Subject: our own four-axis SCARA robot arm

We build assembly cells. We want to stop buying arms and make a four-axis SCARA ourselves, 600 a year. It will lift pump housings and press them together. Payload is 10 kg and reach 800 mm.

The arm has to cover at least 230° round its pedestal and work in to 350 mm from the shoulder axis. Trays pass beside the pedestal, so the tool end must travel from 110 mm above the mounting face to 60 mm below it. It must press with 200 N anywhere. Unloaded and one axis at a time, we need 300°/s at the shoulder, 600°/s at the elbow, 600°/s in roll and 1,200 mm/s in height. With 10 kg on, the shoulder must still make 250°/s at any elbow angle. Positions must repeat to ±0.03 mm.

Our pedestals are 250 mm square on top, with four M8 threads on a centred 150 mm square; the foot must not overhang. The guard's roof is 900 mm above the mounting face. Our grippers clamp on a 25 mm h7 shaft end with a flat, and need a 12 mm way up its middle for a hose. At the forearm they take fifteen wires, two 6 mm air tubes and one 4 mm tube. The 220 V controller cabinet stands apart and isn't part of this job.

The room is dry; IP20 is enough. If power fails, the load must stay up, and the operator must be able to free it by hand. An arm that runs away must be stopped before it tears its cables. We'd like 25 kg, so that two people can lift it onto the pedestal.

Parts should cost no more than €4,000 an arm. We are a machine shop: tooling for the whole arm is limited to €60,000, and one fitter with hand tools should assemble an arm in a day.

**Design reasoning**

## What 10 kg at 800 mm does to the joints

Estimated masses are 6.0 kg for the inner link, 11.6 kg for the forearm with three drives, and 2.5 kg for the quill, its spline nut and the roll output.

- Tilt on the shoulder bearing, arm straight: (6.0 × 0.26 + 11.6 × 0.66 + 12.5 × 0.80) × 9.81 = 189 N m.
- Torque on the elbow with the shoulder at 250°/s (4.36 rad/s) and the elbow square: 4.36² × 0.525 × (12.5 × 0.275 + 11.6 × 0.1375) = 50 N m.
- Repeatability: 0.03 mm at 800 mm is 8 seconds of arc, so the joints can't have backlash.

## Splitting the reach: 525 + 275

With the elbow folded to 150°, 525 and 275 mm bring the tool in to 318 mm. A split of 550 and 250 stops at 356 mm and misses the 350. Equal links reach further in, but payload and quill then have 12.5 × 0.40² = 2.0 kg m² about the elbow, against 0.95. The 275 mm also holds the elbow motor and two belt motors in a row.

## Choices that shape the arm

| Question | Chosen | Other | Why it loses |
|---|---|---|---|
| Joint gearing | strain wave units with crossed roller bearings | planetary gears, 3′ of backlash | 0.7 mm of play at the tool |
| Elbow motor | on the elbow axis | in the base, with a belt through the link | takes 1.1 kg off the elbow, 6 of the 189 N m, and opens up the link |
| Height and roll | one shaft with screw and spline grooves, two nuts | separate screw beside the quill | a second shaft, its bearings and a moving bridge |
| Inner link | closed box | open channel with screwed lid | the channel alone is many times softer in twist, so the lid's screws would carry it |
| Cables | arch outside the arm | through a hollow shoulder | 128° in about 0.15 m is 850°/m; the cables stand 360°/m |

## What each axis needs and gets

| Axis | Needed | Given |
|---|---|---|
| Shoulder: 750 W, 81:1 | 131 N m to hold the empty elbow's swing at 600°/s | 82 N m rated, 178 peak (reducer's limit); 360°/s |
| Elbow: 400 W, 51:1 | 50 N m | 33 N m rated, 73 peak; 720°/s |
| Height: 200 W, belt 20:36, lead 25 | 200 N | 0.64 × 1.8 × 2π / 0.025 × 0.87 = 250 N; 1,350 mm/s |
| Roll: 200 W, belt 22:36, 31:1 | 4 N m for a 10 kg, 200 mm block at 60 rad/s² | 0.64 × 50.7 × 0.7 = 23 N m, rated at 22; 705°/s |

The shoulder reducer's bearing carries 258 N m. At full reach with 10 kg, the controller therefore holds the stroke to 7 m/s², which adds about 63 N m to the 189.

## Two nuts on one hollow shaft

Turning the spline nut alone would also screw the quill up or down, so the screw nut turns with it. At 1,200 mm/s and 600°/s that makes 2,880 + 100 = 2,980 rpm. A standard 25 mm unit stops at 2,690, so I take the high-speed one, rated for 3,800.

The roll reducer is size 25 because its 29 mm bore is the least that passes the 25 mm quill. The screw nut's housing stands on the flange that clamps this reducer. The quill's bore is 15 mm.

Collars end the stroke. The upper one lands on a polyurethane ring on a fixed cap, not on the turning nut. A 10 kg load that falls the whole stroke brings 10 × 9.81 × 0.2 = 20 J; a circlip behind the collar carries the blow. Both belt motors have brakes, and a button on the forearm frees them. It needs 24 V, which the cabinet can't give in a full power failure. The two wires that bring it must therefore pass through a coupling outside the cabinet, where the operator can plug in a 24 V hand battery instead; this will hang on its charger beside the cabinet. Neither is in the model yet. The brakes stay shut until the button is pressed, since the dead cabinet's relays are open. They draw 2 × 0.3 = 0.6 A, so the battery's 1.2 Ah free them for at least half an hour.

## Stopping a runaway

Two 18 mm posts on the base meet a buffered third under the link at 128.3°. Two 14 mm posts on the link meet a buffered screw under the forearm at 150.3°. They yield in a hard blow and are then replaced, so each is tapped for a puller.

The shoulder posts take an estimated 130 J. At planned speeds the arm brings about 115 J; a rigid arm at 360°/s would bring 269 J. A runaway keeps to no plan: at the motor's 6,500 rpm the shoulder turns at 481°/s, which makes 269 × (481 / 360)² = 480 J. The shoulder's posts and buffer must take that and the motor's push before the link reaches the conduit, for which their present 3° is too short, so they must meet up to 12° sooner; their size, and that of the bosses round them, has to be worked out and then tested.

## Pieces for 600 a year and €60,000 of tooling

Dies for three large housings would use up the tooling money, so these are sand cast and finished in the shop. Moulds are kept for the two shells.

| Pieces | Material | Process | What it asks of the shape |
|---|---|---|---|
| Base, inner link | aluminium A356 | sand cast over a core, milled | draft; four 40 mm core holes under the link, plugged |
| Forearm chassis | aluminium A356 | sand cast without a core, milled | open top |
| Shoulder flange | steel C45 | turned, chrome plated | two chuckings |
| Other flanges, carrier, nut housing, stop cap, lids | aluminium 6061-T6 | turned, milled, drilled | pilots centre, screws hold |
| Pulleys | aluminium 6061-T6 | turned, teeth milled, hard anodised | one flange each |
| Stop posts | 42CrMo4 | turned | plain pins |
| Collars | stainless 303 | turned, slit | one clamp screw |
| Cams, pulley caps, cam washers | 11SMnPb30 | turned | parted from bar |
| Panel, legs, clamp bracket, pressure rings | steel S355 | laser cut, bent where needed | one sheet thickness for the bent pieces |
| Rear and bottom plates, battery lid, motor plates | steel DC01 | laser cut | flat |
| Link caps, cable clamps | aluminium 5052 | laser cut | flat profiles |
| Forearm cover, lower shell | PC-ABS V0 | injection moulded | everything opens in one direction |
| Two small boards | FR4 | etched | – |

The link has 5 mm walls and three cross ribs. Steel rings under its output screws spread their force over the casting.

Bought: motors, reducers, screw spline, bearings, belts, seals, buffers, conduit, connectors, screws and the hand battery with its charger.

## Twelve lines over two moving joints

Motor, brake and earth cables, the user's wires and three air tubes rise from the base in a 28 mm bore, which they fill to 42%. The conduit enters the forearm on the elbow axis. Both of its fittings swivel, so only the cables twist: 278° over about 1.07 m, or 260°/m. A clamp at each end keeps pull and twist off the plugs.

## Building and servicing it

1. Build the shoulder drive on the bench, lower it into the base and bolt on the link.
2. Fit elbow drive and roll gear to the chassis, set it on the link and bolt it from below.
3. Fit the roll belt and motor, then the quill with its nut, housing and belt, then the height motor. Cams turned from above tighten the belts.
4. Fit the panel, thread the cover onto the conduit, lock the conduit and pull in the harness.
5. Fit shells, collars and plates.

In service the cover slides up the conduit, and the rear plate draws back 100 mm with its leads plugged in.

## Check against the brief

| Target | Verdict |
|---|---|
| 10 kg at 800 mm | met at rest: 189 of the bearing's 258 N m for a load centred under the quill; not shown with the stroke at 7 m/s², since its 252 N m rests on estimated masses: weigh the parts, then set that limit; an off-centre load must move more gently |
| 230° sweep; in to 350 mm | met as drawn: 256° and 318 mm; shoulder stops that meet 12° sooner leave 232°, if their sizing shows that 12° is enough |
| Tool end +110 to −60 mm | met: +126 to −74 |
| 200 N press | met: 250 N; at full reach 200 N lifts with 160 N m, under the bearing's 258 |
| Unloaded speeds | met: 360°/s at the shoulder, 705°/s in roll, 1,350 mm/s, and 600°/s at any elbow angle; the elbow's drive gives 720, but above about 700 a square elbow overloads the shoulder |
| Shoulder 250°/s with 10 kg | met: 280°/s with the elbow square, on 63 of the elbow's 73 N m peak |
| ±0.03 mm | to be tested |
| M8 pattern, foot on pedestal | met: foot about 202 × 173 mm, its edges at most 106 of 125 mm from the pattern's centre; cable glands overhang |
| Under 900 mm | to be tested: about 680 mm at 100° of swing, higher near its ends |
| Gripper shaft and lines | met: 25 mm h7 end with a flat, 15 mm bore for the 12; fifteen wires, two 6 mm tubes and one 4 mm |
| IP20 | met at the quill's opening: 9.5 mm, under the limit of 12.5; finger test to follow, also with the quill's top sunk into the hole |
| Load held, freed by hand | held: met, 1.3 × 1.8 × 2π / 0.025 = 588 N at the height brake against about 110; freed: met on the cabinet's 24 V, missed in a full power failure until the coupling and hand battery are added |
| Runaway stopped before cable damage | missed at the shoulder: up to 480 J against the posts' 130; the elbow's stop is worked out for 110 J, but 6,500 rpm makes 110 × (765 / 720)² = 124 J, so it must be worked out again, then tested; roll has no stop |
| 25 kg | missed: about 28 kg, and a little more with the stronger stops. Lighter castings would cost stiffness; can your two people lift 14 to 15 kg each? |
| €4,000, tooling | not costed: quotes for bought units, castings and moulds must settle it before release; sand castings, flat sheet and only two moulds serve it |
| One fitter, one day | to be tested |

Weak spots:

- With 10 kg and the elbow square, the elbow is held to about 470°/s, or its pull overloads the shoulder.
- Shoulder and elbow have no brakes; without power only their shorted motors slow them, and how far they run on has to be measured.
- Roll has no hard stop, so a runaway would wind up the gripper's hose and wires; it needs one just past its ±360°.

I haven't yet drawn the stronger shoulder stops, a roll stop or the hand battery and its coupling into the model below. I won't release it for building until it has them.

design.py (build123d, millimetres) builds the pieces and their assembly, and ends with product, the parts list, where each made piece names the folder of its shop programs. Its other words: bodies: what moves as one, the first standing still; joins: how the copies of a body hold; joints: a tree, each at 0 in the pose drawn; holds_by: the pair that keeps a setting, or hand, or load; stops: copies that meet at the end of a range; couples: gears, screws, belts and cables; cables: drawn only; order: each copy with the way it comes from, and how far; show: about six seconds of the product at work; stands: false if it is held, hung or bolted down; mounted: what a wall, door or bench holds; carries: the load of its use; yearly: how many are made in a year; spec: the ratings, loads, sizes and flows of such a product; drives: what moves each axis; tools: tool points with their payload; unit: two parts of one bought reducer or screw. Part 1 of 4:

FILE: design.py
"""Four-axis SCARA arm, 10 kg, 800 mm reach.

Each link is drawn pointing along -x from its own joint axis, with z = 0 on its underside.
"""

import math
from functools import cache
from typing import NamedTuple

from build123d import *


class Gear(NamedTuple):
    """Catalogue sizes of a hat-type strain wave reducer with crossed roller bearing."""
    d: float
    ring_h: float
    length: float
    pilot: float
    flange_pcd: float
    out_d: float
    out_pcd: float
    cup_d: float
    screw: float
    flange_ring: float  # bores of the two face O-rings
    out_ring: float


class Motor(NamedTuple):
    """Catalogue sizes of an AC servo motor."""
    square: float
    corner_d: float
    pilot: float
    pcd: float
    screw: float
    shaft: float
    shaft_l: float
    shoulder_z: float  # where a pulley stops; 0 if the shaft is plain
    key: float
    key_l: float
    key_z: float
    body_l: float
    brake_l: float
    encoder_l: float


class Holes(NamedTuple):
    """Like holes: their mouths, the way into the metal, and drill, tap, ream or slot."""
    name: str
    points: list
    way: tuple
    kind: str
    d: float
    depth: float
    blind: bool = False
    counterbore: tuple = (0, 0)  # across, deep
    countersink: float = 0
    pitch: float = 0  # where it isn't the coarse one


UP, DOWN, AHEAD, ASTERN = (0, 0, 1), (0, 0, -1), (-1, 0, 0), (1, 0, 0)

# ---------------------------------------------------------------- axes
LINK_L, FORE_L = 525, 275
LINK_Z, FORE_Z = 184, 259
J1_POSE, J2_POSE = -99.5, 99.5
J1_SWING, J2_SWING, J4_SWING = 128, 150, 360
STROKE, OVERTRAVEL, TOP_STOP = 200, 2, 4

# ---------------------------------------------------------------- shop standards
PITCH = {3: 0.5, 4: 0.7, 5: 0.8, 6: 1, 10: 1.5}
CLEAR = {3: 3.4, 4: 4.5, 5: 5.5, 8: 9}
RUN_OUT = 2.5  # pitches of drilled hole under a blind thread
PLAY, PRESS = 0.04, 0.04  # the one comes off every spigot, the other goes onto a pressed post
LEAD_IN = 0.5
DOWEL_FLOAT = 0.5  # a reducer's dowel has so much room along the radius
STOCK = 2  # on the machined faces of castings
OUTER_DRAFT, INNER_DRAFT = 2, 1.5
SHEET, PLATE_T, SKIN_T, BOARD_T, BEND_R = 1.9, 4.76, 3.04, 1.6, 3
SUNK_D = 6.8  # countersink for ISO 10642 M3
STANDOFF_D, STANDOFF_H, CLINCH_D = 4.2, 10, 5.4
MARK_W, MARK_H, MARK_DEEP = 4, 5, 2  # zero marks: one 4 mm gauge enters both of a pair

# ---------------------------------------------------------------- bought units
GEAR_25 = Gear(110, 19, 34, 88, 102, 85, 77, 64, 4, 91, 66)
GEAR_20 = Gear(90, 17, 28.5, 74, 84, 70, 62, 51.4, 3, 76, 53)
GEAR_CORD, GEAR_GROOVE, RING_STRETCH = 1.5, 1.15, 0.5  # stretched, an O-ring stays in its groove any way up
HOLLOW_BORE, HOLLOW_END_D, HOLLOW_PCD = 29, 38, 33.5  # size 25 with a hollow shaft, the least that passes the quill
SPIGOT_H, HUB_Z, WEB_T = 1.5, 3, 3
MOTOR_750 = Motor(80, 104, 70, 90, 5, 19, 35, 0, 6, 14, 20, 82, 0, 25)
MOTOR_400 = Motor(60, 80, 50, 70, 4, 14, 30, 0, 5, 10, 19, 69, 0, 22)
MOTOR_200 = Motor(60, 80, 50, 70, 4, 14, 30, 4, 5, 10, 5.5, 50, 27, 20)
MOTOR_FLANGE_T, MOTOR_PILOT_H, SHAFT_SHOULDER_D = 8, 3, 17
PLUG, PLUG_Y = (9, 16, 14), 10
SEAL_W, J1_SEAL_D, J2_SEAL_D, SEAL_Z = 7, 30, 24, 3.5
HOLLOW_TAIL_D, J4_LOW_SEAL_D, J4_TOP_SEAL_D, J4_SEAL_W = 35, 45, 47, 5  # a lip seal runs on each end of the hollow shaft
BEARING_BORE, BEARING_D, BEARING_SEAT, BEARING_W, BEARING_SHOULDER = 40, 52, 52.02, 7, 48  # 6808 in a G7 seat
WAVE_WASHER = (46, 51.5, 1)  # bore, outside, fitted height
WASHER_D, WASHER_T, SEMS_WASHER = 18, 2.5, (9, 0.8)

# ---------------------------------------------------------------- base
FOOT_FRONT, BASE_REAR, FOOT_W, FOOT_T, FOOT_R = -62, 138, 173, 11, 8
FOOT_SQUARE, FOOT_X, FOOT_SEAT_D, FOOT_SEAT_Z = 150, 32, 20, 8
FOOT_PIN = (-45, 57)
COLUMN_FRONT, COLUMN_W, COLUMN_R, COLLAR_D, COLLAR_Z, FLARE_Z = -60, 117, 48, 136, 149, 135
BOX_W, BOX_FRONT, BOX_CORNER, BOX_BLEND, BASE_EDGE = 128, -22, 18, 12, 2
BASE_H, BASE_SEAT_Z, BASE_SEAT_D, BASE_DRAFT = 167, 168, 131, 1
BASE_WALL, BASE_FLOOR, DECK_Z, REAR_WALL, BASE_BORE = 5.5, 13, 155, 10, 106
HATCH_W, HATCH_END, HATCH_LEDGE, HATCH_RECESS = 84, 116, 11, 5
PORT_W, PORT_Z = 96, (17, 153)
CONDUIT_X, CONDUIT_D, CONDUIT_BORE, CONDUIT_THREAD = 111, 37, 28, 36
FITTING_AF, FITTING_HEX_H, FITTING_NUT_D, FITTING_NUT_H, FITTING_TAIL = 46, 15, 46, 24, 11
ELBOW_RISE, ELBOW_R, ELBOW_ANGLE, ELBOW_FOOT_H, ELBOW_SLEEVE_H, ELBOW_CAP = 16, 32, 45, 4, 20, (24, 2)
GRIP_FLUTES, GRIP_FLUTE_D, GRIP_FLUTE_DEEP = 20, 4, 0.5  # round each fitting's ring
SWIVEL_D, SWIVEL_H, SWIVEL_BEAD, SWIVEL_PLAY = 34, 11, (38, 3), 0.15  # the neck that each fitting's outer part turns on
STOP_R, POST_ANGLE, POST_Z, POST_D, POST_H = 82, 38, 165, 18, 15
POST_DEEP, POST_SEAT_D, POST_BOSS_W, POST_BOSS_Z = 30, 21, 30, 129
J1_BUFFER, J2_BUFFER = (17.6, 21, 12), (15.4, 20, 10)  # bore, outside, height; stretched over a post and a screw's head
CLAMP_RIB_W, CLAMP_RIB_T, CLAMP_SEAT_H, BASE_CLAMP_Z = 58, 11, 15.88, 144  # hangs from the deck and carries the harness clamp
REAR_PLATE = (122, 15, 164)  # width, lower and upper edge
REAR_SCREW_Y, REAR_SCREW_Z = 54.5, (21, 158)
GLANDS = [(-30, 84), (12, 38)]  # y, z: power and signals
GLAND_THREAD, GLAND_AF, GLAND_L, TRUNK_D = 25, 29, 33, 13
REAR_AIR = [(-39, 143), (-39, 119), (-19, 131)]
AIR_THREAD, AIR_HEAD, AIR_TAIL = 12, 10, 14
REAR_SOCKET, REAR_EARTH = (1, 111), (0, 80)
SOCKET_CUT, SOCKET_PITCH, SOCKET_DEPTH = (27, 10), 33.3, 10  # D-sub 15
BATTERY_AT, BATTERY_PORT, BATTERY_LID, BATTERY_SCREWS = (29, 102), (38, 62), (44, 88), 76
HOLDER, HOLDER_SCREWS, CELL_D, CELL_L, CELL_Z = (17, 57, 17), 30, 14.3, 50.3, 14.3
BLOCK, BLOCK_SCREWS, BLOCK_PLUG, BLOCK_PITCH, BLOCK_HOOD_D = (56, 32, 20), 46, (11, 12, 10), 20, 18  # one behind each gland
BLOCK_TURNS, BLOCK_STANDOFF, BLOCK_FOOT_T = (90, 0), (7.1, 16), 4
ENCODER_PLUG, BACKUP_PLUG = (12, 12), (7, 5, 7)  # on the signal block: round and screened, and flat
BATTERY_BOARD, BATTERY_BOARD_X, HOLDER_X = (58, 16), 9.5, -9  # side by side on the lid

# ---------------------------------------------------------------- J1
RING_D, RING_Z, RING_TOP, J1_MOTOR_Z, RING_PCD = 135, 170, 180, 163, 121
J1_SUMP, J1_MARK_R = (80, 13), 59

# ---------------------------------------------------------------- inner link
LINK_H, SHOULDER_R, ELBOW_END_R, LINK_EDGE = 63, 61.5, 52.5, 3
LUG_R, LUG_ANGLE, J2_POST_D, J2_POST_H = 60, 13.4, 14, 8  # J2's hard stops
ELBOW_MARK = (68, 78)  # from the elbow
LINK_WALL, RIB_T, BAY_X, BAY_COUNT, BAY_R, CORE_HOLE_D = 5, 5, (-114, -451), 4, 10, 40
STOP_RIB, CHEEK_X = 36, -108
CORE_PLUG_D, CORE_PLUG_HEAD, CORE_PLUG_BARB, CORE_PLUG_WALL = 39.5, (45, 1.2), (0.6, 4), 1.2
SKIRT_D, SKIRT_H, SHOULDER_WELL_D, SHOULDER_FLOOR = 113, 23, 92, 46
ELBOW_WELL_D, ELBOW_FLOOR, ELBOW_SPOT_D = 80, 40, 72
J1_RING_W, J2_RING_W, PRESSURE_RING_T = 11, 9, 3.04  # steel rings under the output screws' heads
CAP_D, CAP_PCD, SKIN_D, SKIN_PCD, SKIN_RECESS, SKIN_GAP = 111, 100, 100, 89, 3.1, 0.3
LID_D, LID_T, LID_BORE, LID_SPIGOT, LID_PCD, CAM_RELIEF = 52, 3, 32, 7, 43, 2
LID_RING, LID_CORD, LID_GROOVE_D, LID_GROOVE_Z, LID_GROOVE_W = 28.5, 2, 28.6, 2.5, 2.65  # squeezed 15%

# ---------------------------------------------------------------- forearm
FORE_R, FORE_HALF_W, CHASSIS_H, CHASSIS_STEP = 63.5, 70, 72, 3.5
FIN_RAMP, FIN_START, FIN_END, FIN_W, FIN_H, FIN_PITCH, FIN_SLOT = -134, -121, -73, 90, 8, 5.75, 3.175
RIM_W, FLOOR_T, SEAT_Z, BOSS_D, STOP_BOSS_D = 6, 7, 14, 14, 28
J2_FACE_Z, J2_MOTOR_Z, J2_FLANGE_D, J2_FLANGE_PCD = 6, 21, 108, 99
J4_FACE_Z, J4_PAD_Z, J4_LIP_D, J4_CLOCK = 36, 22, 90, 15
J4_TOP_Z, J4_FLANGE_D, J4_FLANGE_PCD, J4_BOSS_D = 44, 112, 101, 59
J2_ROOM_D, J4_ROOM_D = J2_FLANGE_D + 1, J4_FLANGE_D + 4  # milled into the chassis
J4_PULLEY_ROOM, J4_CHANNEL_W, J4_CHANNEL_DEEP = (64, 7), 61, 5
J4_BEARING_Z, J4_SEAL_Z, HOLLOW_TAIL, HOLLOW_TOP = (-6, 20), (-12, 30), -14, 43
GREASE_ANGLES, GREASE_R, GREASE_DOWN, GREASE_PLUG_PROUD = (56.25, 236.25), 28.3, 13, 0.8  # J4's filler and its relief
CARRIER_D, CARRIER_T, CARRIER_FLANGE, CARRIER_RIM = 68, 22, (84, 4), (88, 2.5)
HOUSING_D, HOUSING_BORE, HOUSING_FOOT, HOUSING_TOP, HOUSING_HEAD = 82, 74, 7, 98.5, 16
HOUSING_SPIGOT, HOUSING_WINDOW = (80, 3), (66, 22)
STOP_CAP_D, STOP_CAP_T, STOP_CAP_RIM, STOP_CAP_SKIRT, STOP_CAP_LIP = 60, 4.5, 3, 2, 1.5
QUILL_BUFFER = (28, 48, 8)  # bore, outside, height
BELT_PITCH, BELT_W, BELT_BACK, BELT_PLD, BELT_TOOTH_R = 5, 9, 1.6, 0.57, 1.49  # HTD 5M
GROOVE_DEEP, GROOVE_R, GROOVE_FLANK, TIP_R = 2.16, 1.56, 6, 0.48  # the HTD 5M pulley's groove
PULLEY_FACE, PULLEY_FLANGE, KEYWAY_TO, PULLEY_CAP = 11, 1.5, 9.3, (20, 14.5)
NUT_PULLEY_RIM, NUT_PULLEY_WELL, GEAR_PULLEY_WELL = 2, (46, 5), (41, 3.5)
J3_TEETH, J4_TEETH, J3_BELT_Z, J4_BELT_Z = (20, 36), (22, 36), 58.5, 44.5
J3_MOTOR_X, J4_MOTOR_X = -158.2, -87.8  # belts 375 and 520 long
PLATE_HALF, PLATE_SLOT_X, PLATE_SLOT_Y, PLATE_TRAVEL, PLATE_SEAT_Y = (31, 62), (-19, 14), 55, 5, 64
PLATE_CORNER, PLATE_NOTCH_W, NOTCH_BOSS_W = 4, 10.8, 20
TENSION_CAM, TENSION_FLANGE, TENSION_HEX, TENSION_THROW = (10.5, 4.5), (16, 2.5), (10, 4), 2
LEG_X, LEG_W, LEG_Y, LEG_FOOT_Y, LEG_TOP_Y = -35, 30, 40, 61, 19
LEG_FOOT_SCREWS, LEG_TOP_SCREWS, LEG_BOARD_Z = (8, 54.5), (9, 25), (48, 84)
BRAKE_BOARD = (38, 44)
FORE_CLAMP_Z, BRACKET_END_X, BRACKET_STUDS, BRACKET_TOE = 154, 44, (36, 14), 8
CLIP_HOLE, CLIP_Z, CLIP_OUT, CLIP_PITCH, CLIP = 4.8, 62, 7, 8, (10, 12, 18)  # on a leg's outside, for a motor's two cables

COVER_H, COVER_WALL, COVER_EDGE = 131, 3, 7
ROOF_X, ROOF_SLOPE, NOSE_X, NOSE_SLOPE, ROOF_HALF_W = -105, 20, -285, 10, 45
BEVEL_FOOT, BEVEL_NOSE = (-99, 65, 91), (-277, 62, 52)
FLUTES, FLUTE_W, FLUTE_DRAFT = [(6.5, 58.5), (-225.5, 61)], 12, 1
BOSS_TOP, BOSS_NECK_Z, BOSS_TOP_D, BOSS_CONE, BOSS_BLEND = 109, 95, 50, 17, 4
WINDOW_W, WINDOW_END_X, WINDOW_DOWN = 60, 14, 72
PANEL_W, PANEL_END_X, PANEL_DOWN, PANEL_SCREWS, PANEL_SCREW_Y = 83, 10, 80, (14, 72), 34.5
LAMP_X, LAMP_THREAD, LAMP_H, LAMP_TAIL, AIR_X, AIR_PITCH = -43, 22, 19, 14, -75, 20
BUTTON_DOWN, BUTTON_THREAD, BUTTON_TAIL, SOCKET_DOWN = 20, 16, 16, 50

DRUM_D, DRUM_H, DRUM_CONE, SNOUT_D, SNOUT_Z, TEAL_WALL, TEAL_DRAFT = 91, 33.5, 4, 59, 49.5, 2.2, 3
DRUM_DRAFT, DRUM_STEP_Z, DRUM_STEP, DRUM_INDEX = 1.5, 18, 2, (1.5, 0.6)
TAIL_X, TAIL_R, TAIL_H, KEEL_W, KEEL_H, KEEL_X = 90, 24, 17, 42, 36, (27, 92)
TEAL_LUG_Y, TEAL_LUG_D, TEAL_LUG_H, TEAL_SEAT, TAIL_SCREW_X = 50.5, 12, 9, 3, 102

# ---------------------------------------------------------------- quill
QUILL_D, QUILL_BORE, QUILL_L, QUILL_Z, TOOL_END = 25, 15, 482, -135, 30
LEAD, BALL_GROOVE, SPLINE_GROOVE = 25, 1.6, 1.4
SPLINE_D, SPLINE_L, SPLINE_FLANGE, SPLINE_PCD = 42, 68, (65, 9), 52
NUT_D, NUT_L, NUT_Z, NUT_SEAT, NUT_FLANGE, NUT_PCD, NUT_END_PCD = 48, 54, 62.5, (62, 18), (78, 6), 70, 38
STOP_COLLAR_D, TOP_COLLAR_H, LOW_COLLAR_H, PAD_D, PAD_T = 39, 17, 11, 35, 2
SLIT_W, CLAMP_X, CLAMP_SEAT = 1.5, 16, 4
CIRCLIP_GROOVE, CIRCLIP_T, CIRCLIP_W, CIRCLIP_LUG, CIRCLIP_ROOM = (23.9, 1.3), 1.2, 3, 4.4, (35, 4)  # DIN 471 25 x 1.2, sunk in the top collar

# ---------------------------------------------------------------- the harness clamp at each end of the conduit
GRIP_D, GRIP_W, GRIP_SCREW_Y, GRIP_L = 32, 12.7, 23, 56
SADDLE_H, STRAP_T, STRAP_EAR = 21, 4, 7
INSERT_D, INSERT_RIM = 34, (38, 2)  # free; the clamp closes it to GRIP_D, and its rims keep it in

# ---------------------------------------------------------------- sizes that follow
J1_OUT_Z = RING_TOP + GEAR_25.length - LINK_Z  # the link's two joint faces
J2_OUT_Z = FORE_Z + J2_FACE_Z - GEAR_20.length - LINK_Z
J4_OUT_Z = J4_FACE_Z - GEAR_25.length
J4_SEAT_Z, J4_SEAT_D = J4_FACE_Z - GEAR_25.ring_h, GEAR_25.d + 2 * PLAY
PULLEY_H, BELT_IN_PULLEY = PULLEY_FACE + PULLEY_FLANGE, PULLEY_FACE - BELT_W / 2 - 0.5  # from the open rim to the belt's middle
PULLEY_CAP_H = MOTOR_200.shaft_l - MOTOR_200.shoulder_z - PULLEY_H + 0.5 + WASHER_T
J3_PLATE_Z, J4_PLATE_Z = (z - BELT_IN_PULLEY + PULLEY_H + MOTOR_200.shoulder_z - PLATE_T for z in (J3_BELT_Z, J4_BELT_Z))
STOP_CAP_Z = HOUSING_TOP + NUT_FLANGE[1]
LOW_STOP = TOP_STOP - STROKE - 2 * OVERTRAVEL
STOP_CAP_H = QUILL_Z + QUILL_L - TOP_COLLAR_H + LOW_STOP - QUILL_BUFFER[2] - STOP_CAP_Z
TOP_COLLAR_GRIP = TOP_COLLAR_H - CIRCLIP_ROOM[1]
BAY_PITCH = (BAY_X[0] - BAY_X[1] + RIB_T) / BAY_COUNT
RIB_X = [BAY_X[0] + RIB_T / 2 - BAY_PITCH * k for k in range(1, BAY_COUNT)]
CORE_HOLE_X = [BAY_X[0] + RIB_T / 2 - BAY_PITCH * (k + 0.5) for k in range(BAY_COUNT)]
PANEL_Z = CHASSIS_H + COVER_H - COVER_WALL
PANEL_BEND_X = ROOF_X + COVER_WALL * math.tan(math.radians(ROOF_SLOPE / 2))
LEG_H = PANEL_Z - SHEET - CHASSIS_H
NUT_RING_Z = HOUSING_TOP - NUT_SEAT[1] - NUT_Z
ELBOW_MOUTH = Pos(ELBOW_R, 0, ELBOW_RISE) * Rot(0, ELBOW_ANGLE, 0) * Pos(-ELBOW_R, 0, 0)


def tan(degrees):
    return math.tan(math.radians(degrees))


def polar(r, degrees, z=0, x=0):
    return (x + r * math.cos(math.radians(degrees)), r * math.sin(math.radians(degrees)), z)


def circle_of(count, pcd, z=0, start=0, x=0):
    return [polar(pcd / 2, start + 360 * k / count, z, x) for k in range(count)]


def both_sides(*points):
    return [(x, side * y, z) for x, y, z in points for side in (1, -1)]


def by_name(*sets):
    return {holes.name: holes for holes in sets}


# ---------------------------------------------------------------- holes
HATCH_SCREWS = [(-HATCH_W / 2 - 5.5, 0, HATCH_RECESS), *both_sides(*[(x, HATCH_W / 2 + 5.5, HATCH_RECESS) for x in (10, 60, 110)])]
BASE_HOLES = by_name(
    Holes("foot", both_sides(*[(FOOT_X + s * FOOT_SQUARE / 2, FOOT_SQUARE / 2, 0) for s in (-1, 1)]), UP, "drill", CLEAR[8], FOOT_T),  # M8 on a 150 square
    Holes("foot dowel", both_sides((*FOOT_PIN, 0)), UP, "ream", 6, FOOT_T),
    Holes("bottom plate", HATCH_SCREWS, UP, "tap", 4, BASE_FLOOR + 1.5 - HATCH_RECESS),
    Holes("flange", circle_of(8, RING_PCD, BASE_SEAT_Z, 22.5), DOWN, "tap", 5, 11.5, True),
    Holes("flange dowel", [polar(RING_PCD / 2, 0, BASE_SEAT_Z)], DOWN, "ream", 4, 6, True),
    Holes("harness clamp", both_sides((CONDUIT_X - SADDLE_H, GRIP_SCREW_Y, BASE_CLAMP_Z)), AHEAD, "tap", 4, CLAMP_RIB_T),
    Holes("conduit", [(CONDUIT_X, 0, BASE_SEAT_Z)], DOWN, "tap", CONDUIT_THREAD, BASE_SEAT_Z - DECK_Z + 3, pitch=1.5),
    Holes("rear plate", both_sides(*[(BASE_REAR, REAR_SCREW_Y, z) for z in REAR_SCREW_Z]), AHEAD, "tap", 4, 7.5, True),
    Holes("earth", [(BASE_REAR, -REAR_SCREW_Y - 3, 6)], AHEAD, "tap", 4, 8.5, True),
)
BASE_POSTS, LINK_POST = both_sides(polar(STOP_R, POST_ANGLE, POST_Z)), (-STOP_R, 0, 0)
J2_POSTS = both_sides(polar(LUG_R, LUG_ANGLE, LINK_H, -LINK_L))
J1_FLANGE_H = RING_TOP - J1_MOTOR_Z
J1_FLANGE_HOLES = by_name(
    Holes("base", circle_of(8, RING_PCD, J1_FLANGE_H, 22.5), DOWN, "drill", CLEAR[5], RING_TOP - BASE_SEAT_Z, counterbore=(9.5, 5.5)),
    Holes("reducer", circle_of(12, GEAR_25.flange_pcd, J1_FLANGE_H), DOWN, "tap", 4, 7.5, True),
    Holes("motor", circle_of(4, MOTOR_750.pcd, 0, 45), UP, "tap", 5, 9.5, True),
    Holes("dowel", [polar(RING_PCD / 2, 0, BASE_SEAT_Z - J1_MOTOR_Z)], UP, "ream", 4, 5, True),
)
LINK_HOLES = by_name(
    Holes("J1", circle_of(16, GEAR_25.out_pcd, SHOULDER_FLOOR), DOWN, "drill", CLEAR[4], SHOULDER_FLOOR - J1_OUT_Z),
    Holes("J1 dowel", [polar(GEAR_25.out_pcd / 2, 11.25, J1_OUT_Z)], UP, "slot", 4, 6, True),
    Holes("J1 lid", circle_of(4, LID_PCD, SHOULDER_FLOOR, 45), DOWN, "tap", 3, 6, True),
    Holes("cap", circle_of(4, CAP_PCD, LINK_H - SKIN_RECESS, 45), DOWN, "tap", 3, 6.5, True),
    Holes("J2", circle_of(16, GEAR_20.out_pcd, ELBOW_FLOOR, x=-LINK_L), UP, "drill", CLEAR[3], J2_OUT_Z - ELBOW_FLOOR),
    Holes("J2 dowel", [polar(GEAR_20.out_pcd / 2, -11.25, J2_OUT_Z, -LINK_L)], DOWN, "slot", 3, 6, True),
    Holes("J2 lid", circle_of(4, LID_PCD, ELBOW_FLOOR, 45, -LINK_L), UP, "tap", 3, 6, True),
    Holes("cover", circle_of(4, SKIN_PCD, SKIN_RECESS, 45, -LINK_L), UP, "tap", 3, 6.5, True),
)
PLATE_BOSSES = [both_sides(*[(x + slot, PLATE_SLOT_Y, z) for slot in PLATE_SLOT_X]) for x, z in ((J3_MOTOR_X, J3_PLATE_Z), (J4_MOTOR_X, J4_PLATE_Z))]
TENSION_SCREWS, PLATE_SCREWS = ([p for bosses in PLATE_BOSSES for p in bosses[k:k + 2]] for k in (0, 2))
J2_FLANGE_SCREWS = (25, 65, 105, 150)  # to each side, between the bosses
TEAL_SCREWS = [*both_sides((0, TEAL_LUG_Y, 0)), (TAIL_SCREW_X, 0, 0)]
CHASSIS_HOLES = by_name(
    Holes("cover", both_sides(*[(x, y, CHASSIS_H) for x, y in FLUTES]), DOWN, "tap", 4, 9, True),
    Holes("leg", both_sides(*[(LEG_X + s * LEG_FOOT_SCREWS[0], LEG_FOOT_SCREWS[1], CHASSIS_H) for s in (-1, 1)]), DOWN, "tap", 4, 9.5, True),
    Holes("J3 plate", PLATE_BOSSES[0], DOWN, "tap", 4, 10.5, True),
    Holes("J4 plate", PLATE_BOSSES[1], DOWN, "tap", 4, 10.5, True),
    Holes("J2 flange", both_sides(*[polar(J2_FLANGE_PCD / 2, a, SEAT_Z) for a in J2_FLANGE_SCREWS]), DOWN, "tap", 4, 10.1, True),
    Holes("J4 reducer", circle_of(12, GEAR_25.flange_pcd, J4_SEAT_Z, J4_CLOCK, -FORE_L), DOWN, "tap", 4, 9.5, True),
    Holes("dowel", [(J2_FLANGE_PCD / 2, 0, SEAT_Z)], DOWN, "ream", 4, 6, True),
    Holes("stop", [(-LUG_R, 0, 0)], UP, "tap", 10, SEAT_Z + STOCK),
    Holes("teal drum", [(x - FORE_L, y, z) for x, y, z in TEAL_SCREWS[:2]], UP, "tap", 3, 6, True),
    Holes("teal tail", [(TAIL_SCREW_X - FORE_L, 0, 0)], UP, "tap", 3, FLOOR_T),
    Holes("camera", [(x, y, 0) for x, y, z in PLATE_BOSSES[0]], UP, "tap", 4, 8, True),
)
J2_FLANGE_H = J2_MOTOR_Z - J2_FACE_Z
J2_FLANGE_HOLES = by_name(
    Holes("chassis", both_sides(*[polar(J2_FLANGE_PCD / 2, a, J2_FLANGE_H) for a in J2_FLANGE_SCREWS]), DOWN, "drill", CLEAR[4], J2_MOTOR_Z - SEAT_Z),
    Holes("reducer", circle_of(12, GEAR_20.flange_pcd, J2_FLANGE_H), DOWN, "drill", CLEAR[3], J2_FLANGE_H, counterbore=(6, 4)),
    Holes("motor", circle_of(4, MOTOR_400.pcd, J2_FLANGE_H, 45), DOWN, "tap", 4, 9.5, True),
    Holes("dowel", [(J2_FLANGE_PCD / 2, 0, J2_FLANGE_H)], DOWN, "ream", 4, J2_MOTOR_Z - SEAT_Z),
)
J4_FLANGE_H = J4_TOP_Z - J4_FACE_Z
HOUSING_SCREWS, HOUSING_DOWEL = (60, 120, 180, 240, 300), 150
J4_FLANGE_HOLES = by_name(
    Holes("reducer", circle_of(12, GEAR_25.flange_pcd, J4_FLANGE_H, J4_CLOCK), DOWN, "drill", CLEAR[4], J4_FLANGE_H, counterbore=(7.5, J4_CHANNEL_DEEP)),
    Holes("housing", [polar(J4_FLANGE_PCD / 2, a, J4_FLANGE_H) for a in HOUSING_SCREWS], DOWN, "tap", 4, J4_FLANGE_H),
    Holes("housing dowel", [polar(J4_FLANGE_PCD / 2, HOUSING_DOWEL, J4_FLANGE_H)], DOWN, "ream", 4, J4_FLANGE_H),
)
CARRIER_HOLES = by_name(
    Holes("reducer", circle_of(16, GEAR_25.out_pcd, -CARRIER_FLANGE[1]), UP, "drill", CLEAR[4], CARRIER_FLANGE[1]),
    Holes("dowel", [polar(GEAR_25.out_pcd / 2, -11.25, -CARRIER_FLANGE[1])], UP, "slot", 4, CARRIER_FLANGE[1]),
    Holes("spline nut", circle_of(4, SPLINE_PCD, -CARRIER_T, 11.25), UP, "tap", 5, 7.7, True),
)
GREASE_WAYS = Holes("grease way", [polar(GREASE_R, a) for a in GREASE_ANGLES], DOWN, "drill", 2.5, GREASE_DOWN, True)
GREASE_PORTS = [Holes("grease port", [polar(CARRIER_D / 2, a, -GREASE_DOWN)], polar(-1, a), "tap", 4, 4.3, True) for a in GREASE_ANGLES]
HOUSING_H = HOUSING_TOP - J4_TOP_Z
HOUSING_HOLES = by_name(
    Holes("foot", [polar(J4_FLANGE_PCD / 2, a) for a in HOUSING_SCREWS], UP, "drill", CLEAR[4], HOUSING_FOOT),
    Holes("dowel", [polar(J4_FLANGE_PCD / 2, HOUSING_DOWEL)], UP, "ream", 4, HOUSING_FOOT),
    Holes("nut", circle_of(6, NUT_PCD, HOUSING_H), DOWN, "tap", 4, 9.5, True),
)
STOP_CAP_HOLES = Holes("nut", circle_of(6, NUT_PCD), UP, "drill", CLEAR[4], STOP_CAP_RIM)
LID_HOLES = Holes("lid", circle_of(4, LID_PCD, LID_T, 45), DOWN, "drill", CLEAR[3], LID_T)
LID_JACKS = Holes("jack", circle_of(2, LID_PCD, LID_T), DOWN, "tap", 3, LID_T)
CAP_HOLES = Holes("cap", circle_of(4, CAP_PCD, SKIN_T, 45), DOWN, "drill", CLEAR[3], SKIN_T, countersink=SUNK_D)
SKIN_HOLES = Holes("cover", circle_of(4, SKIN_PCD, SKIN_T, 45), DOWN, "drill", CLEAR[3], SKIN_T, countersink=SUNK_D)
PLATE_HOLES = Holes("motor", circle_of(4, MOTOR_200.pcd, PLATE_T, 45), DOWN, "tap", 4, PLATE_T)
TENSION_CAM_H = TENSION_FLANGE[1] + TENSION_HEX[1]
TENSION_CAM_HOLE = Holes("screw", [(TENSION_THROW, 0, TENSION_CAM_H)], DOWN, "drill", CLEAR[4], TENSION_CAM_H + TENSION_CAM[1])
BATTERY_LID_HOLES = both_sides((0, BATTERY_SCREWS / 2, 0))
SLOPE = Pos(PANEL_BEND_X, 0, 0) * Rot(0, -ROOF_SLOPE, 0)  # the panel's sloping face, from its level face
ROOF_HOLES = both_sides(*[(-down, PANEL_SCREW_Y, 0) for down in PANEL_SCREWS])
NUT_PULLEY_HOLES = Holes("nut", circle_of(6, NUT_END_PCD, NUT_PULLEY_RIM), UP, "drill", CLEAR[4], PULLEY_H - NUT_PULLEY_WELL[1] - NUT_PULLEY_RIM)
GEAR_PULLEY_SEAT = J4_BELT_Z + BELT_IN_PULLEY - HOLLOW_TOP
GEAR_PULLEY_HOLES = Holes("shaft", circle_of(6, HOLLOW_PCD, GEAR_PULLEY_WELL[1]), UP, "drill", CLEAR[3], GEAR_PULLEY_SEAT - GEAR_PULLEY_WELL[1])
HOLLOW_END_HOLES = Holes("pulley", circle_of(6, HOLLOW_PCD, J4_FACE_Z - HOLLOW_TOP), UP, "tap", 3, 7, True)
BATTERY_BOARD_HOLES = [(s * (BATTERY_BOARD[0] / 2 - 4), 0, 0) for s in (-1, 1)]
BRAKE_BOARD_HOLES = both_sides((0, (LEG_BOARD_Z[1] - LEG_BOARD_Z[0]) / 2, 0))
SADDLE_HOLES, STRAP_HOLES = (Holes("clamp", both_sides((x, GRIP_SCREW_Y, GRIP_W / 2)), AHEAD, "drill", CLEAR[4], deep) for x, deep in ((0, SADDLE_H), (STRAP_EAR, STRAP_EAR)))
PANEL_STUDS = both_sides((*BRACKET_STUDS, 0))
PANEL_AIR = [(AIR_X, y, 0) for y in (AIR_PITCH, 0, -AIR_PITCH)]
PANEL_LEG_HOLES = both_sides(*[(LEG_X + s * LEG_TOP_SCREWS[0], LEG_TOP_SCREWS[1], 0) for s in (-1, 1)])
FIN_SLOTS = [FIN_END - FIN_PITCH * k - FIN_PITCH + FIN_SLOT / 2 for k in range(8)]
SPLINE_NUT_HOLES = Holes("flange", circle_of(4, SPLINE_PCD, -SPLINE_FLANGE[1], 11.25), UP, "drill", CLEAR[5], SPLINE_FLANGE[1], counterbore=(9.5, 5.4))
NUT_END_HOLES = Holes("pulley", circle_of(6, NUT_END_PCD), UP, "tap", 4, 8, True)
SOCKET_HOLES = Holes("jack screws", [(s * SOCKET_PITCH / 2, 0, 0) for s in (-1, 1)], DOWN, "tap", 3, 4)
BLOCK_HOLES = Holes("foot", circle_of(2, BLOCK_SCREWS, BLOCK[2]), DOWN, "drill", CLEAR[4], BLOCK[2], counterbore=(7.5, BLOCK[2] - BLOCK_FOOT_T))
BLOCK_STANDOFFS = [(y + u, z + v) for (y, z), turn in zip(GLANDS, BLOCK_TURNS) for u, v, _ in circle_of(2, BLOCK_SCREWS, start=turn)]
HOLDER_THREADS = Holes("foot", both_sides((0, HOLDER_SCREWS / 2, 0)), UP, "tap", 3, 4.2, True)

# ---------------------------------------------------------------- plugs on the two boards
BRAKE_PLUGS = [(-9, 10), (10, 10), (11, -10), (-11, -10), (0, -10)]  # feed, J3 brake, J4 brake, button, lamp
BATTERY_PLUGS = [(-15, 3), (-5, 3), (15, 3)]  # cell, spare socket, encoders

# ---------------------------------------------------------------- the bundle in the conduit: each cable's diameter, and its radius and angle there
OUTER_LAY, INNER_LAY = 10.5, 3.2
LEAD_D, EARTH_LOOP = 2.5, (136, 0, 57.5)  # the two-core leads; the corner under the rear plate's earth lug
POWER_D, SIGNAL_D, EARTH_D = 6, 5, 3
BUNDLE = {
    "J2 power": (POWER_D, OUTER_LAY, 20), "J2 encoder": (SIGNAL_D, OUTER_LAY, -20), "J3 power": (POWER_D, OUTER_LAY, -60), "J3 encoder": (SIGNAL_D, OUTER_LAY, -100),
    "J4 power": (POWER_D, OUTER_LAY, 60), "J4 encoder": (SIGNAL_D, OUTER_LAY, 100), "brakes": (4, INNER_LAY, -60), "earth": (EARTH_D, INNER_LAY, 60),
    "user": (6, OUTER_LAY, -140), "air 1": (6, OUTER_LAY, 140), "air 2": (6, OUTER_LAY, 180), "air 3": (4, INNER_LAY, 180),
}

# ---------------------------------------------------------------- the conduit's arch: the body that each point goes with, the point and its heading
CONDUIT_ARCH = [
    ("base", (112, -10, 300), (0.06, -0.06, 1)),
    ("base", (142, -3, 412), (0.42, 0.3, 0.86)),
    ("link", (226, 114, 562), (0.33, 0.72, 0.61)),
    ("link", (236, 300, 658), (-0.42, 0.9, 0.08)),
    ("link", (173, 452, 600), (-0.42, 0.62, -0.66)),
]


# ================================================================ features that many pieces use
ON_BASE = (Align.CENTER, Align.CENTER, Align.MIN)


def outline(points, plane=Plane.XZ):
    with BuildSketch(plane) as sketch:
        with BuildLine():
            Polyline(*points, close=True)
        make_face()
    return sketch.sketch


def facing_down(z, x=0, y=0):
    return Plane((x, y, z), x_dir=(1, 0, 0), z_dir=DOWN)


def turned(*points, x=0, mode=Mode.ADD):
    """Revolves a section, given as (radius, z), about an upright axis."""
    revolve(outline([(x + r, z) for r, z in points]), Axis((x, 0, 0), UP), mode=mode)


def disc(d, z0, z1, x=0, y=0, mode=Mode.ADD):
    with Locations((x, y, min(z0, z1))):
        Cylinder(d / 2, abs(z1 - z0), align=ON_BASE, mode=mode)


def cone(d, z0, z1, draft, x=0, y=0, mode=Mode.ADD):
    """A boss or well that is d across at z0 and narrows toward z1."""
    with Locations(Plane((x, y, z0), x_dir=(1, 0, 0), z_dir=(0, 0, z1 - z0))):
        Cone(d / 2, d / 2 - abs(z1 - z0) * tan(draft), abs(z1 - z0), align=ON_BASE, mode=mode)


def seat(d, mouth, floor, x=0, y=0):
    """A bore with its lead-in chamfer."""
    disc(d, mouth, floor, x, y, Mode.SUBTRACT)
    cone(d + 2 * LEAD_IN, mouth, mouth + math.copysign(LEAD_IN, floor - mouth), 45, x, y, Mode.SUBTRACT)


def hexagon(af, z0, z1):
    with BuildSketch(Plane.XY.offset(z0)) as sketch:
        RegularPolygon(af / 2, 6, major_radius=False)
    extrude(sketch.sketch, z1 - z0, dir=UP)


def mark(start, end, z, depth):
    """A zero mark: a slot along the x axis, from the face at z."""
    with BuildSketch(Plane.XY.offset(z)) as slot:
        SlotCenterPoint(((start + end) / 2, 0), (start, 0), MARK_W)
    extrude(slot.sketch, depth, mode=Mode.SUBTRACT)


def pitch_of(holes):
    return holes.pitch or PITCH[holes.d]


def pilot_of(holes):
    """Size and depth of the drill that comes first."""
    if holes.kind == "tap":
        return round(holes.d - pitch_of(holes), 1), holes.depth + RUN_OUT * pitch_of(holes)
    return (holes.d - 0.2, holes.depth + 1) if holes.kind in ("ream", "slot") else (holes.d, holes.depth)


def drill(*sets):
    """Cuts sets of holes. Blind ones end in the first drill's point."""
    for holes in sets:
        r, (wide, deep) = holes.d / 2, holes.counterbore
        if holes.countersink:
            points = [(holes.countersink / 2, 0), (r, holes.countersink / 2 - r)]
        else:
            points = [(wide / 2, 0), (wide / 2, deep), (r, deep)] if wide else [(r, 0)]
        points.append((r, holes.depth))
        if holes.blind:
            d, depth = pilot_of(holes)
            points += [(d / 2, holes.depth), (d / 2, depth)] if d < holes.d else []
            points.append((0, depth + d / 2 / tan(59)))
        else:
            points.append((0, holes.depth))
        cutter = Solid.revolve(outline([(0, 0), *points]).face(), 360, Axis.Z)
        with Locations(*[Plane(point, z_dir=holes.way) for point in holes.points]):
            add(cutter, mode=Mode.SUBTRACT)


def dowel_slot(holes, x=0):
    """The mouth of a slot that points at the axis at x. The pilot there centres the reducer, and the dowel only clocks it."""
    mouth = Vector(holes.points[0])
    with BuildSketch(Plane(mouth, x_dir=(mouth.X - x, mouth.Y, 0), z_dir=holes.way)) as slot:
        SlotOverall(holes.d + DOWEL_FLOAT, holes.d + PLAY)
    return slot.sketch


def threads(*sets):
    return [thread(False, h.d, p, Vector(p) + Vector(h.way) * h.depth, pitch_of(h)) for h in sets for p in h.points]


def thread(male, d, start, end, pitch):
    return {"male": male, "d": d, "pitch": pitch, "from": list(start), "to": list(end)}


# ================================================================ base
def crowned(x0, x1, z0, z1):
    """A block with draft to both sides of the base's parting, the plane y = 0."""
    y = FOOT_W / 2 + 5
    fall = y * tan(BASE_DRAFT)
    with BuildPart() as block:
        extrude(outline([(x0, 0), (x0 + fall, -y), (x1 - fall, -y), (x1, 0), (x1 - fall, y), (x0 + fall, y)], Plane.XY.offset(z0 - 1)), z1 - z0 + 2)
        extrude(outline([(0, z0), (y, z0 + fall), (y, z1 - fall), (0, z1), (-y, z1 - fall), (-y, z0 + fall)], Plane.YZ.offset(x0 - 1)), x1 - x0 + 2, mode=Mode.INTERSECT)
    return block.part


def base_plan(inset, rear, z, collar=False):
    """The box with the column, or its round collar, in front."""
    with BuildSketch(Plane.XY.offset(z)) as plan:
        with Locations((BOX_FRONT + inset, 0)):
            Rectangle(rear - BOX_FRONT - inset, BOX_W - 2 * inset, align=(Align.MIN, Align.CENTER))
        fillet(plan.vertices().group_by(Axis.X)[0], BOX_CORNER - inset)
        before = [tuple(v) for v in plan.vertices()]
        if collar:
            nose = Circle(COLLAR_D / 2)
        else:
            with Locations((COLUMN_FRONT + inset, 0)):
                nose = RectangleRounded(-2 * COLUMN_FRONT, COLUMN_W - 2 * inset, COLUMN_R - inset, align=(Align.MIN, Align.CENTER))
        before += [tuple(v) for v in nose.vertices()]
        fillet([v for v in plan.vertices() if all(math.dist(tuple(v), p) > 0.01 for p in before)], BOX_BLEND + inset)
    return plan.sketch


def hatch_plan(grow, z, corner=10):
    """The opening in the foot, round in front."""
    with BuildSketch(Plane.XY.offset(z)) as plan:
        Rectangle(HATCH_END + grow, HATCH_W + 2 * grow, align=(Align.MIN, Align.CENTER))
        fillet(plan.vertices().group_by(Axis.X)[-1], corner)
        Circle(HATCH_W / 2 + grow)
    return plan.sketch


@cache
def base_outside():
    rear, under = BASE_REAR + STOCK + 1.5, -STOCK - 1.5
    with BuildPart() as body:
        extrude(base_plan(0, rear + 5, COLLAR_Z, collar=True), BASE_H - COLLAR_Z + 1)
        add(crowned(-COLLAR_D, rear + 20, 0, BASE_H), mode=Mode.INTERSECT)
        fillet(body.edges().filter_by(lambda e: e.bounding_box().min.Z > BASE_H - 2 and abs(e.center().Y) > 1 and e.center().X < rear), BASE_EDGE)
        extrude(base_plan(0, rear + 5, 0), COLLAR_Z)
        turned((0, FLARE_Z), (COLUMN_W / 2 - 1, FLARE_Z), (COLLAR_D / 2, COLLAR_Z), (0, COLLAR_Z))
        disc(BASE_SEAT_D, DECK_Z, BASE_SEAT_Z + 2 * STOCK)
        disc(FITTING_AF + 6, DECK_Z, BASE_SEAT_Z + 2 * STOCK, CONDUIT_X)
        with BuildPart(mode=Mode.PRIVATE) as foot:
            add(crowned(FOOT_FRONT - 1.5, rear - 1, under, FOOT_T))
            Box(2 * rear, FOOT_W, 4 * FOOT_T, mode=Mode.INTERSECT)
            fillet(foot.edges().filter_by(lambda e: abs(e.center().Y) > FOOT_W / 2 - 1 and abs((e % 0).Z) > 0.9), FOOT_R)
        add(foot.part)
        root = body.edges().filter_by(lambda e: FOOT_T - 1.5 < e.center().Z < FOOT_T + 0.1 and abs(e.center().Y) > 1 and e.bounding_box().size.Z < 2)
        fillet(root.filter_by(lambda e: abs(e.center().Y) < BOX_W / 2 + 0.1 and FOOT_FRONT + 4 < e.center().X < BASE_REAR - 20), 3)
        add(crowned(-COLLAR_D, rear - 1, under - 1, BASE_SEAT_Z + STOCK + 1), mode=Mode.INTERSECT)
    return body.part


@cache
def base_room(reach=STOCK + 3):
    """The hollow with its three openings, which run on by reach."""
    with BuildPart() as room:
        extrude(base_plan(BASE_WALL, BASE_REAR, 0), BASE_H)
        add(crowned(-COLLAR_D, BASE_REAR - REAR_WALL, BASE_FLOOR, DECK_Z), mode=Mode.INTERSECT)
        disc(COLLAR_D, COLLAR_Z, BASE_H, mode=Mode.SUBTRACT)
        split(bisect_by=Plane.XZ)
        corners = room.edges().filter_by(lambda e: e.center().Y < -1 and (e.bounding_box().size.Z < 2 or e.center().X > HATCH_END))
        fillet(corners.filter_by(lambda e: e.geom_type != GeomType.CIRCLE and e.center().Z < COLLAR_Z + 1 or e.center().X > COLLAR_D or e.geom_type == GeomType.CIRCLE and e.radius < COLLAR_D / 2 - 1), 3)
        mirror(about=Plane.XZ)
        for x, y, z in BASE_POSTS:
            with BuildPart(mode=Mode.SUBTRACT) as boss:
                with BuildSketch(Plane.XY.offset(POST_BOSS_Z)):
                    SlotCenterPoint((x, y + math.copysign(POST_BOSS_W / 2, y)), (x, y), POST_BOSS_W)
                extrude(amount=BASE_H - POST_BOSS_Z)
                fillet(boss.edges().group_by(Axis.Z)[0], 3)
        with BuildPart(mode=Mode.SUBTRACT):
            add(crowned(CONDUIT_X - SADDLE_H - CLAMP_RIB_T, CONDUIT_X - SADDLE_H + STOCK, BASE_CLAMP_Z - GRIP_W / 2 - 1, BASE_H))
            Box(4 * BASE_REAR, CLAMP_RIB_W, 4 * BASE_H, mode=Mode.INTERSECT)
        disc(BASE_BORE - 2 * STOCK, COLLAR_Z - 5, BASE_SEAT_Z + reach)
        extrude(hatch_plan(0, -reach), reach + BASE_FLOOR + 5)
        with BuildPart(mode=Mode.PRIVATE) as port:
            add(crowned(HATCH_END - 10, BASE_REAR + reach, *PORT_Z))
            Box(4 * BASE_REAR, PORT_W, 4 * BASE_H, mode=Mode.INTERSECT)
            fillet(port.edges().filter_by(lambda e: abs(e.center().Y) > 1 and abs((e % 0).X) > 0.9), 5)
        add(port.part)
    return room.part


def make_base():
    with BuildPart() as base:
        add(base_outside())
        add(base_room(), mode=Mode.SUBTRACT)
        for plane in (Plane((0, 0, 0), z_dir=DOWN), Plane.XY.offset(BASE_SEAT_Z), Plane.YZ.offset(BASE_REAR)):
            split(bisect_by=plane, keep=Keep.BOTTOM)
        extrude(hatch_plan(HATCH_LEDGE, 0), HATCH_RECESS, mode=Mode.SUBTRACT)
        seat(BASE_BORE, BASE_SEAT_Z, COLLAR_Z - 1)
        for x, y, z in BASE_HOLES["foot"].points:
            disc(FOOT_SEAT_D, FOOT_SEAT_Z, FOOT_T + 3, x, y, Mode.SUBTRACT)
        for x, y, z in BASE_POSTS:
            disc(POST_SEAT_D, z, BASE_SEAT_Z, x, y, Mode.SUBTRACT)
            seat(POST_D, z, z - POST_DEEP, x, y)
        with Locations((CONDUIT_X - SADDLE_H, 0, BASE_CLAMP_Z)):  # the harness clamp's seat
            Box(STOCK + 1, CLAMP_RIB_W + 2, CLAMP_SEAT_H, align=(Align.MIN, Align.CENTER, Align.CENTER), mode=Mode.SUBTRACT)
        drill(*BASE_HOLES.values())
    return base.part


def make_bottom_plate():
    with BuildPart() as plate:
        extrude(hatch_plan(HATCH_LEDGE - 0.5, 0), SHEET)
        with Locations(*[p[:2] for p in HATCH_SCREWS]):
            Hole(CLEAR[4] / 2)
    return plate.part


def socket_cut(x, y, turn=0):
    """Cut-out for a D-sub 15 socket and its two jack screws."""
    with BuildSketch() as cut:
        with Locations(Location((x, y), turn)):
            RectangleRounded(*SOCKET_CUT, 2)
            with GridLocations(SOCKET_PITCH, 0, 2, 1):
                Circle(1.6)
    return cut.sketch

def make_rear_plate():
    """Carries both trunks, the power block and the signal block, which come out with it. Drawn flat: x is the base's y, and y its z."""
    wide, low, high = REAR_PLATE
    with BuildPart() as plate:
        with BuildSketch():
            with Locations((0, (low + high) / 2)):
                RectangleRounded(wide, high - low, 4)
            for d, points in ((CLEAR[4], [p[1:] for p in BASE_HOLES["rear plate"].points] + [REAR_EARTH]), (GLAND_THREAD + 0.4, GLANDS),
                              (AIR_THREAD + 0.3, REAR_AIR), (BLOCK_STANDOFF[0], BLOCK_STANDOFFS)):
                with Locations(*points):
                    Circle(d / 2, mode=Mode.SUBTRACT)
            with Locations(BATTERY_AT):
                RectangleRounded(*BATTERY_PORT, 2, mode=Mode.SUBTRACT)
                with Locations(*BATTERY_LID_HOLES):
                    Circle(CLINCH_D / 2, mode=Mode.SUBTRACT)
            add(socket_cut(*REAR_SOCKET, 90), mode=Mode.SUBTRACT)
        extrude(amount=SHEET)
    return plate.part


def make_battery_lid():
    """Carries the cell and its board, so that both come out with it."""
    with BuildPart() as lid:
        with BuildSketch():
            RectangleRounded(*BATTERY_LID, 3)
            for d, x, y in ((CLEAR[4], 0, BATTERY_SCREWS / 2), (CLEAR[3], HOLDER_X, HOLDER_SCREWS / 2), (STANDOFF_D, BATTERY_BOARD_X, BATTERY_BOARD_HOLES[1][0])):
                with Locations((x, y), (x, -y)):
                    Circle(d / 2, mode=Mode.SUBTRACT)
        extrude(amount=SHEET)
    return lid.part


def make_board(size, holes):
    with BuildPart() as board:
        with BuildSketch():
            RectangleRounded(*size, 2)
            with Locations(*holes):
                Circle(1.6, mode=Mode.SUBTRACT)
        extrude(amount=BOARD_T)
    return board.part


def make_battery_board():
    return make_board(BATTERY_BOARD, BATTERY_BOARD_HOLES)


def make_brake_board():
    return make_board(BRAKE_BOARD, BRAKE_BOARD_HOLES)


# ================================================================ joint flanges, lids and washers
def bore_pilot_and_seal(motor, seal_d, face, way):
    """The motor's pilot, the lip seal behind it and the way for the shaft."""
    seat(motor.pilot, face, face + way * SEAL_Z)
    seat(seal_d, face + way * SEAL_Z, face + way * (SEAL_Z + SEAL_W))
    disc(motor.shaft + 3, face, face + way * 25, mode=Mode.SUBTRACT)


def j1_flange_section():
    c, spigot, pilot, step = LEAD_IN, (BASE_BORE - 3 * PLAY) / 2, (GEAR_25.pilot - PLAY) / 2, BASE_SEAT_Z - J1_MOTOR_Z
    band, r, h = RING_Z - J1_MOTOR_Z, RING_D / 2, J1_FLANGE_H
    return [(spigot - c, 0), (spigot, c), (spigot, step), (BASE_SEAT_D / 2, step), (BASE_SEAT_D / 2, band), (r - c, band), (r, band + c),
            (r, h - c), (r - c, h), (pilot, h), (pilot, h + SPIGOT_H - c), (pilot - c, h + SPIGOT_H)]


def make_j1_flange():
    """The bright ring at the shoulder: the motor hangs under it and the reducer stands on it."""
    with BuildPart() as flange:
        turned((0, 0), *j1_flange_section(), (0, J1_FLANGE_H + SPIGOT_H))
        bore_pilot_and_seal(MOTOR_750, J1_SEAL_D, 0, 1)
        disc(J1_SUMP[0], J1_SUMP[1], J1_FLANGE_H + SPIGOT_H, mode=Mode.SUBTRACT)
        mark(J1_MARK_R, RING_D / 2, J1_FLANGE_H, -MARK_DEEP)  # under the link's notch at J1 = 0
        drill(*J1_FLANGE_HOLES.values())
    return flange.part


def j2_flange_section():
    c, pilot, body, lip, step = LEAD_IN, (GEAR_20.pilot - PLAY) / 2, (GEAR_20.d - PLAY) / 2, J2_FLANGE_D / 2, SEAT_Z - J2_FACE_Z
    return [(pilot - c, -SPIGOT_H), (pilot, c - SPIGOT_H), (pilot, 0), (body - c, 0), (body, c), (body, step), (lip - c, step), (lip, step + c),
            (lip, J2_FLANGE_H - c), (lip - c, J2_FLANGE_H)]


def make_j2_flange():
    with BuildPart() as flange:
        turned((0, -SPIGOT_H), *j2_flange_section(), (0, J2_FLANGE_H))
        bore_pilot_and_seal(MOTOR_400, J2_SEAL_D, J2_FLANGE_H, -1)
        drill(*J2_FLANGE_HOLES.values())
    return flange.part


def j4_flange_section():
    c, r, pilot, boss, low = LEAD_IN, J4_FLANGE_D / 2, (GEAR_25.pilot - PLAY) / 2, J4_BOSS_D / 2, J4_BEARING_Z[1] - J4_FACE_Z
    return [(boss - c, low), (boss, low + c), (boss, -SPIGOT_H), (pilot - c, -SPIGOT_H), (pilot, c - SPIGOT_H), (pilot, 0), (r - c, 0), (r, c),
            (r, J4_FLANGE_H - c), (r - c, J4_FLANGE_H)]


def make_j4_flange():
    """Clamps the J4 reducer to the chassis, and carries the nut housing and the hollow shaft's upper bearing, with a lip seal above it."""
    low, top = J4_BEARING_Z[1] - J4_FACE_Z, J4_FLANGE_H
    shoulder = low + BEARING_W + WAVE_WASHER[2]
    with BuildPart() as flange:
        turned((0, low), *j4_flange_section(), (0, top))
        seat(BEARING_SEAT, low, shoulder)
        seat(J4_TOP_SEAL_D, shoulder, J4_SEAL_Z[1] + J4_SEAL_W - J4_FACE_Z)
        seat(HOUSING_SPIGOT[0], top, top - J4_CHANNEL_DEEP)
        disc(J4_PULLEY_ROOM[0], top - J4_PULLEY_ROOM[1], top, mode=Mode.SUBTRACT)
        disc(HOLLOW_END_D + 3, low, top, mode=Mode.SUBTRACT)
        with Locations((0, 0, top)):  # the belt's way
            Box(J4_FLANGE_D, J4_CHANNEL_W, J4_CHANNEL_DEEP, align=(Align.MIN, Align.CENTER, Align.MAX), mode=Mode.SUBTRACT)
        drill(*J4_FLANGE_HOLES.values())
    return flange.part


def make_spline_carrier():
    """Joins the J4 reducer's output to the spline nut, and holds the hollow shaft's lower bearing, with a lip seal under it.
    Two plugged ports in its side lead up into the grease room: new grease goes in at one and drives the old out at the other."""
    c, r, (flange, thick), (rim, high), floor = LEAD_IN, CARRIER_D / 2, CARRIER_FLANGE, CARRIER_RIM, J4_BEARING_Z[0] - J4_OUT_Z
    with BuildPart() as carrier:
        turned((0, -CARRIER_T), (r - c, -CARRIER_T), (r, c - CARRIER_T), (r, -thick), (flange / 2, -thick), (flange / 2, -1), (rim / 2, -1), (rim / 2, high), (0, high))
        seat(GEAR_25.out_d, high, 0)
        seat(BEARING_SEAT, 0, floor)
        disc(BEARING_SHOULDER, floor - 1, floor, mode=Mode.SUBTRACT)
        seat(J4_LOW_SEAL_D, floor - 1, J4_SEAL_Z[0] - J4_OUT_Z)
        seat(SPLINE_D, -CARRIER_T, floor)
        drill(*CARRIER_HOLES.values(), GREASE_WAYS, *GREASE_PORTS)
        extrude(dowel_slot(CARRIER_HOLES["dowel"]), thick, mode=Mode.SUBTRACT)
    return carrier.part


def housing_section():
    c, foot, r, spigot, low = LEAD_IN, J4_FLANGE_D / 2, HOUSING_D / 2, (HOUSING_SPIGOT[0] - PLAY) / 2, -HOUSING_SPIGOT[1]
    return [(spigot - c, low), (spigot, low + c), (spigot, 0), (foot - c, 0), (foot, c), (foot, HOUSING_FOOT - c), (foot - c, HOUSING_FOOT),
            (r + 1, HOUSING_FOOT), (r, HOUSING_FOOT + 1), (r, HOUSING_H - c), (r - c, HOUSING_H)]


def make_nut_housing():
    """Holds the screw nut's bearing over the J4 gear. Both belts leave by its window."""
    (wide, high), low = HOUSING_WINDOW, -HOUSING_SPIGOT[1]
    with BuildPart() as housing:
        turned((0, low), *housing_section(), (0, HOUSING_H))
        seat(HOUSING_BORE, low, HOUSING_H - HOUSING_HEAD)
        seat(NUT_SEAT[0], HOUSING_H, HOUSING_H - HOUSING_HEAD)
        with Locations((0, 0, high)):
            Box(J4_FLANGE_D, wide, high - low, align=(Align.MIN, Align.CENTER, Align.MAX), mode=Mode.SUBTRACT)
        drill(*HOUSING_HOLES.values())
    return housing.part


def make_stop_cap():
    """Stands still over the turning screw nut, and carries the buffer that the top collar lands on."""
    c, r, rim, top = LEAD_IN, STOP_CAP_D / 2, HOUSING_D / 2, STOP_CAP_H + STOP_CAP_LIP
    with BuildPart() as cap:
        turned((0, -STOP_CAP_SKIRT), (rim - c, -STOP_CAP_SKIRT), (rim, c - STOP_CAP_SKIRT), (rim, STOP_CAP_RIM - c), (rim - c, STOP_CAP_RIM), (r + 1, STOP_CAP_RIM),
               (r, STOP_CAP_RIM + 1), (r, top - 1), (r - 1, top), (0, top))
        seat(NUT_FLANGE[0] + 0.2, -STOP_CAP_SKIRT, 0)
        seat(NUT_D + 3, 0, STOP_CAP_H - STOP_CAP_T)
        seat(QUILL_BUFFER[1] + 0.2, top, STOP_CAP_H)
        disc(QUILL_D + 2, 0, top, mode=Mode.SUBTRACT)
        drill(STOP_CAP_HOLES)
    return cap.part
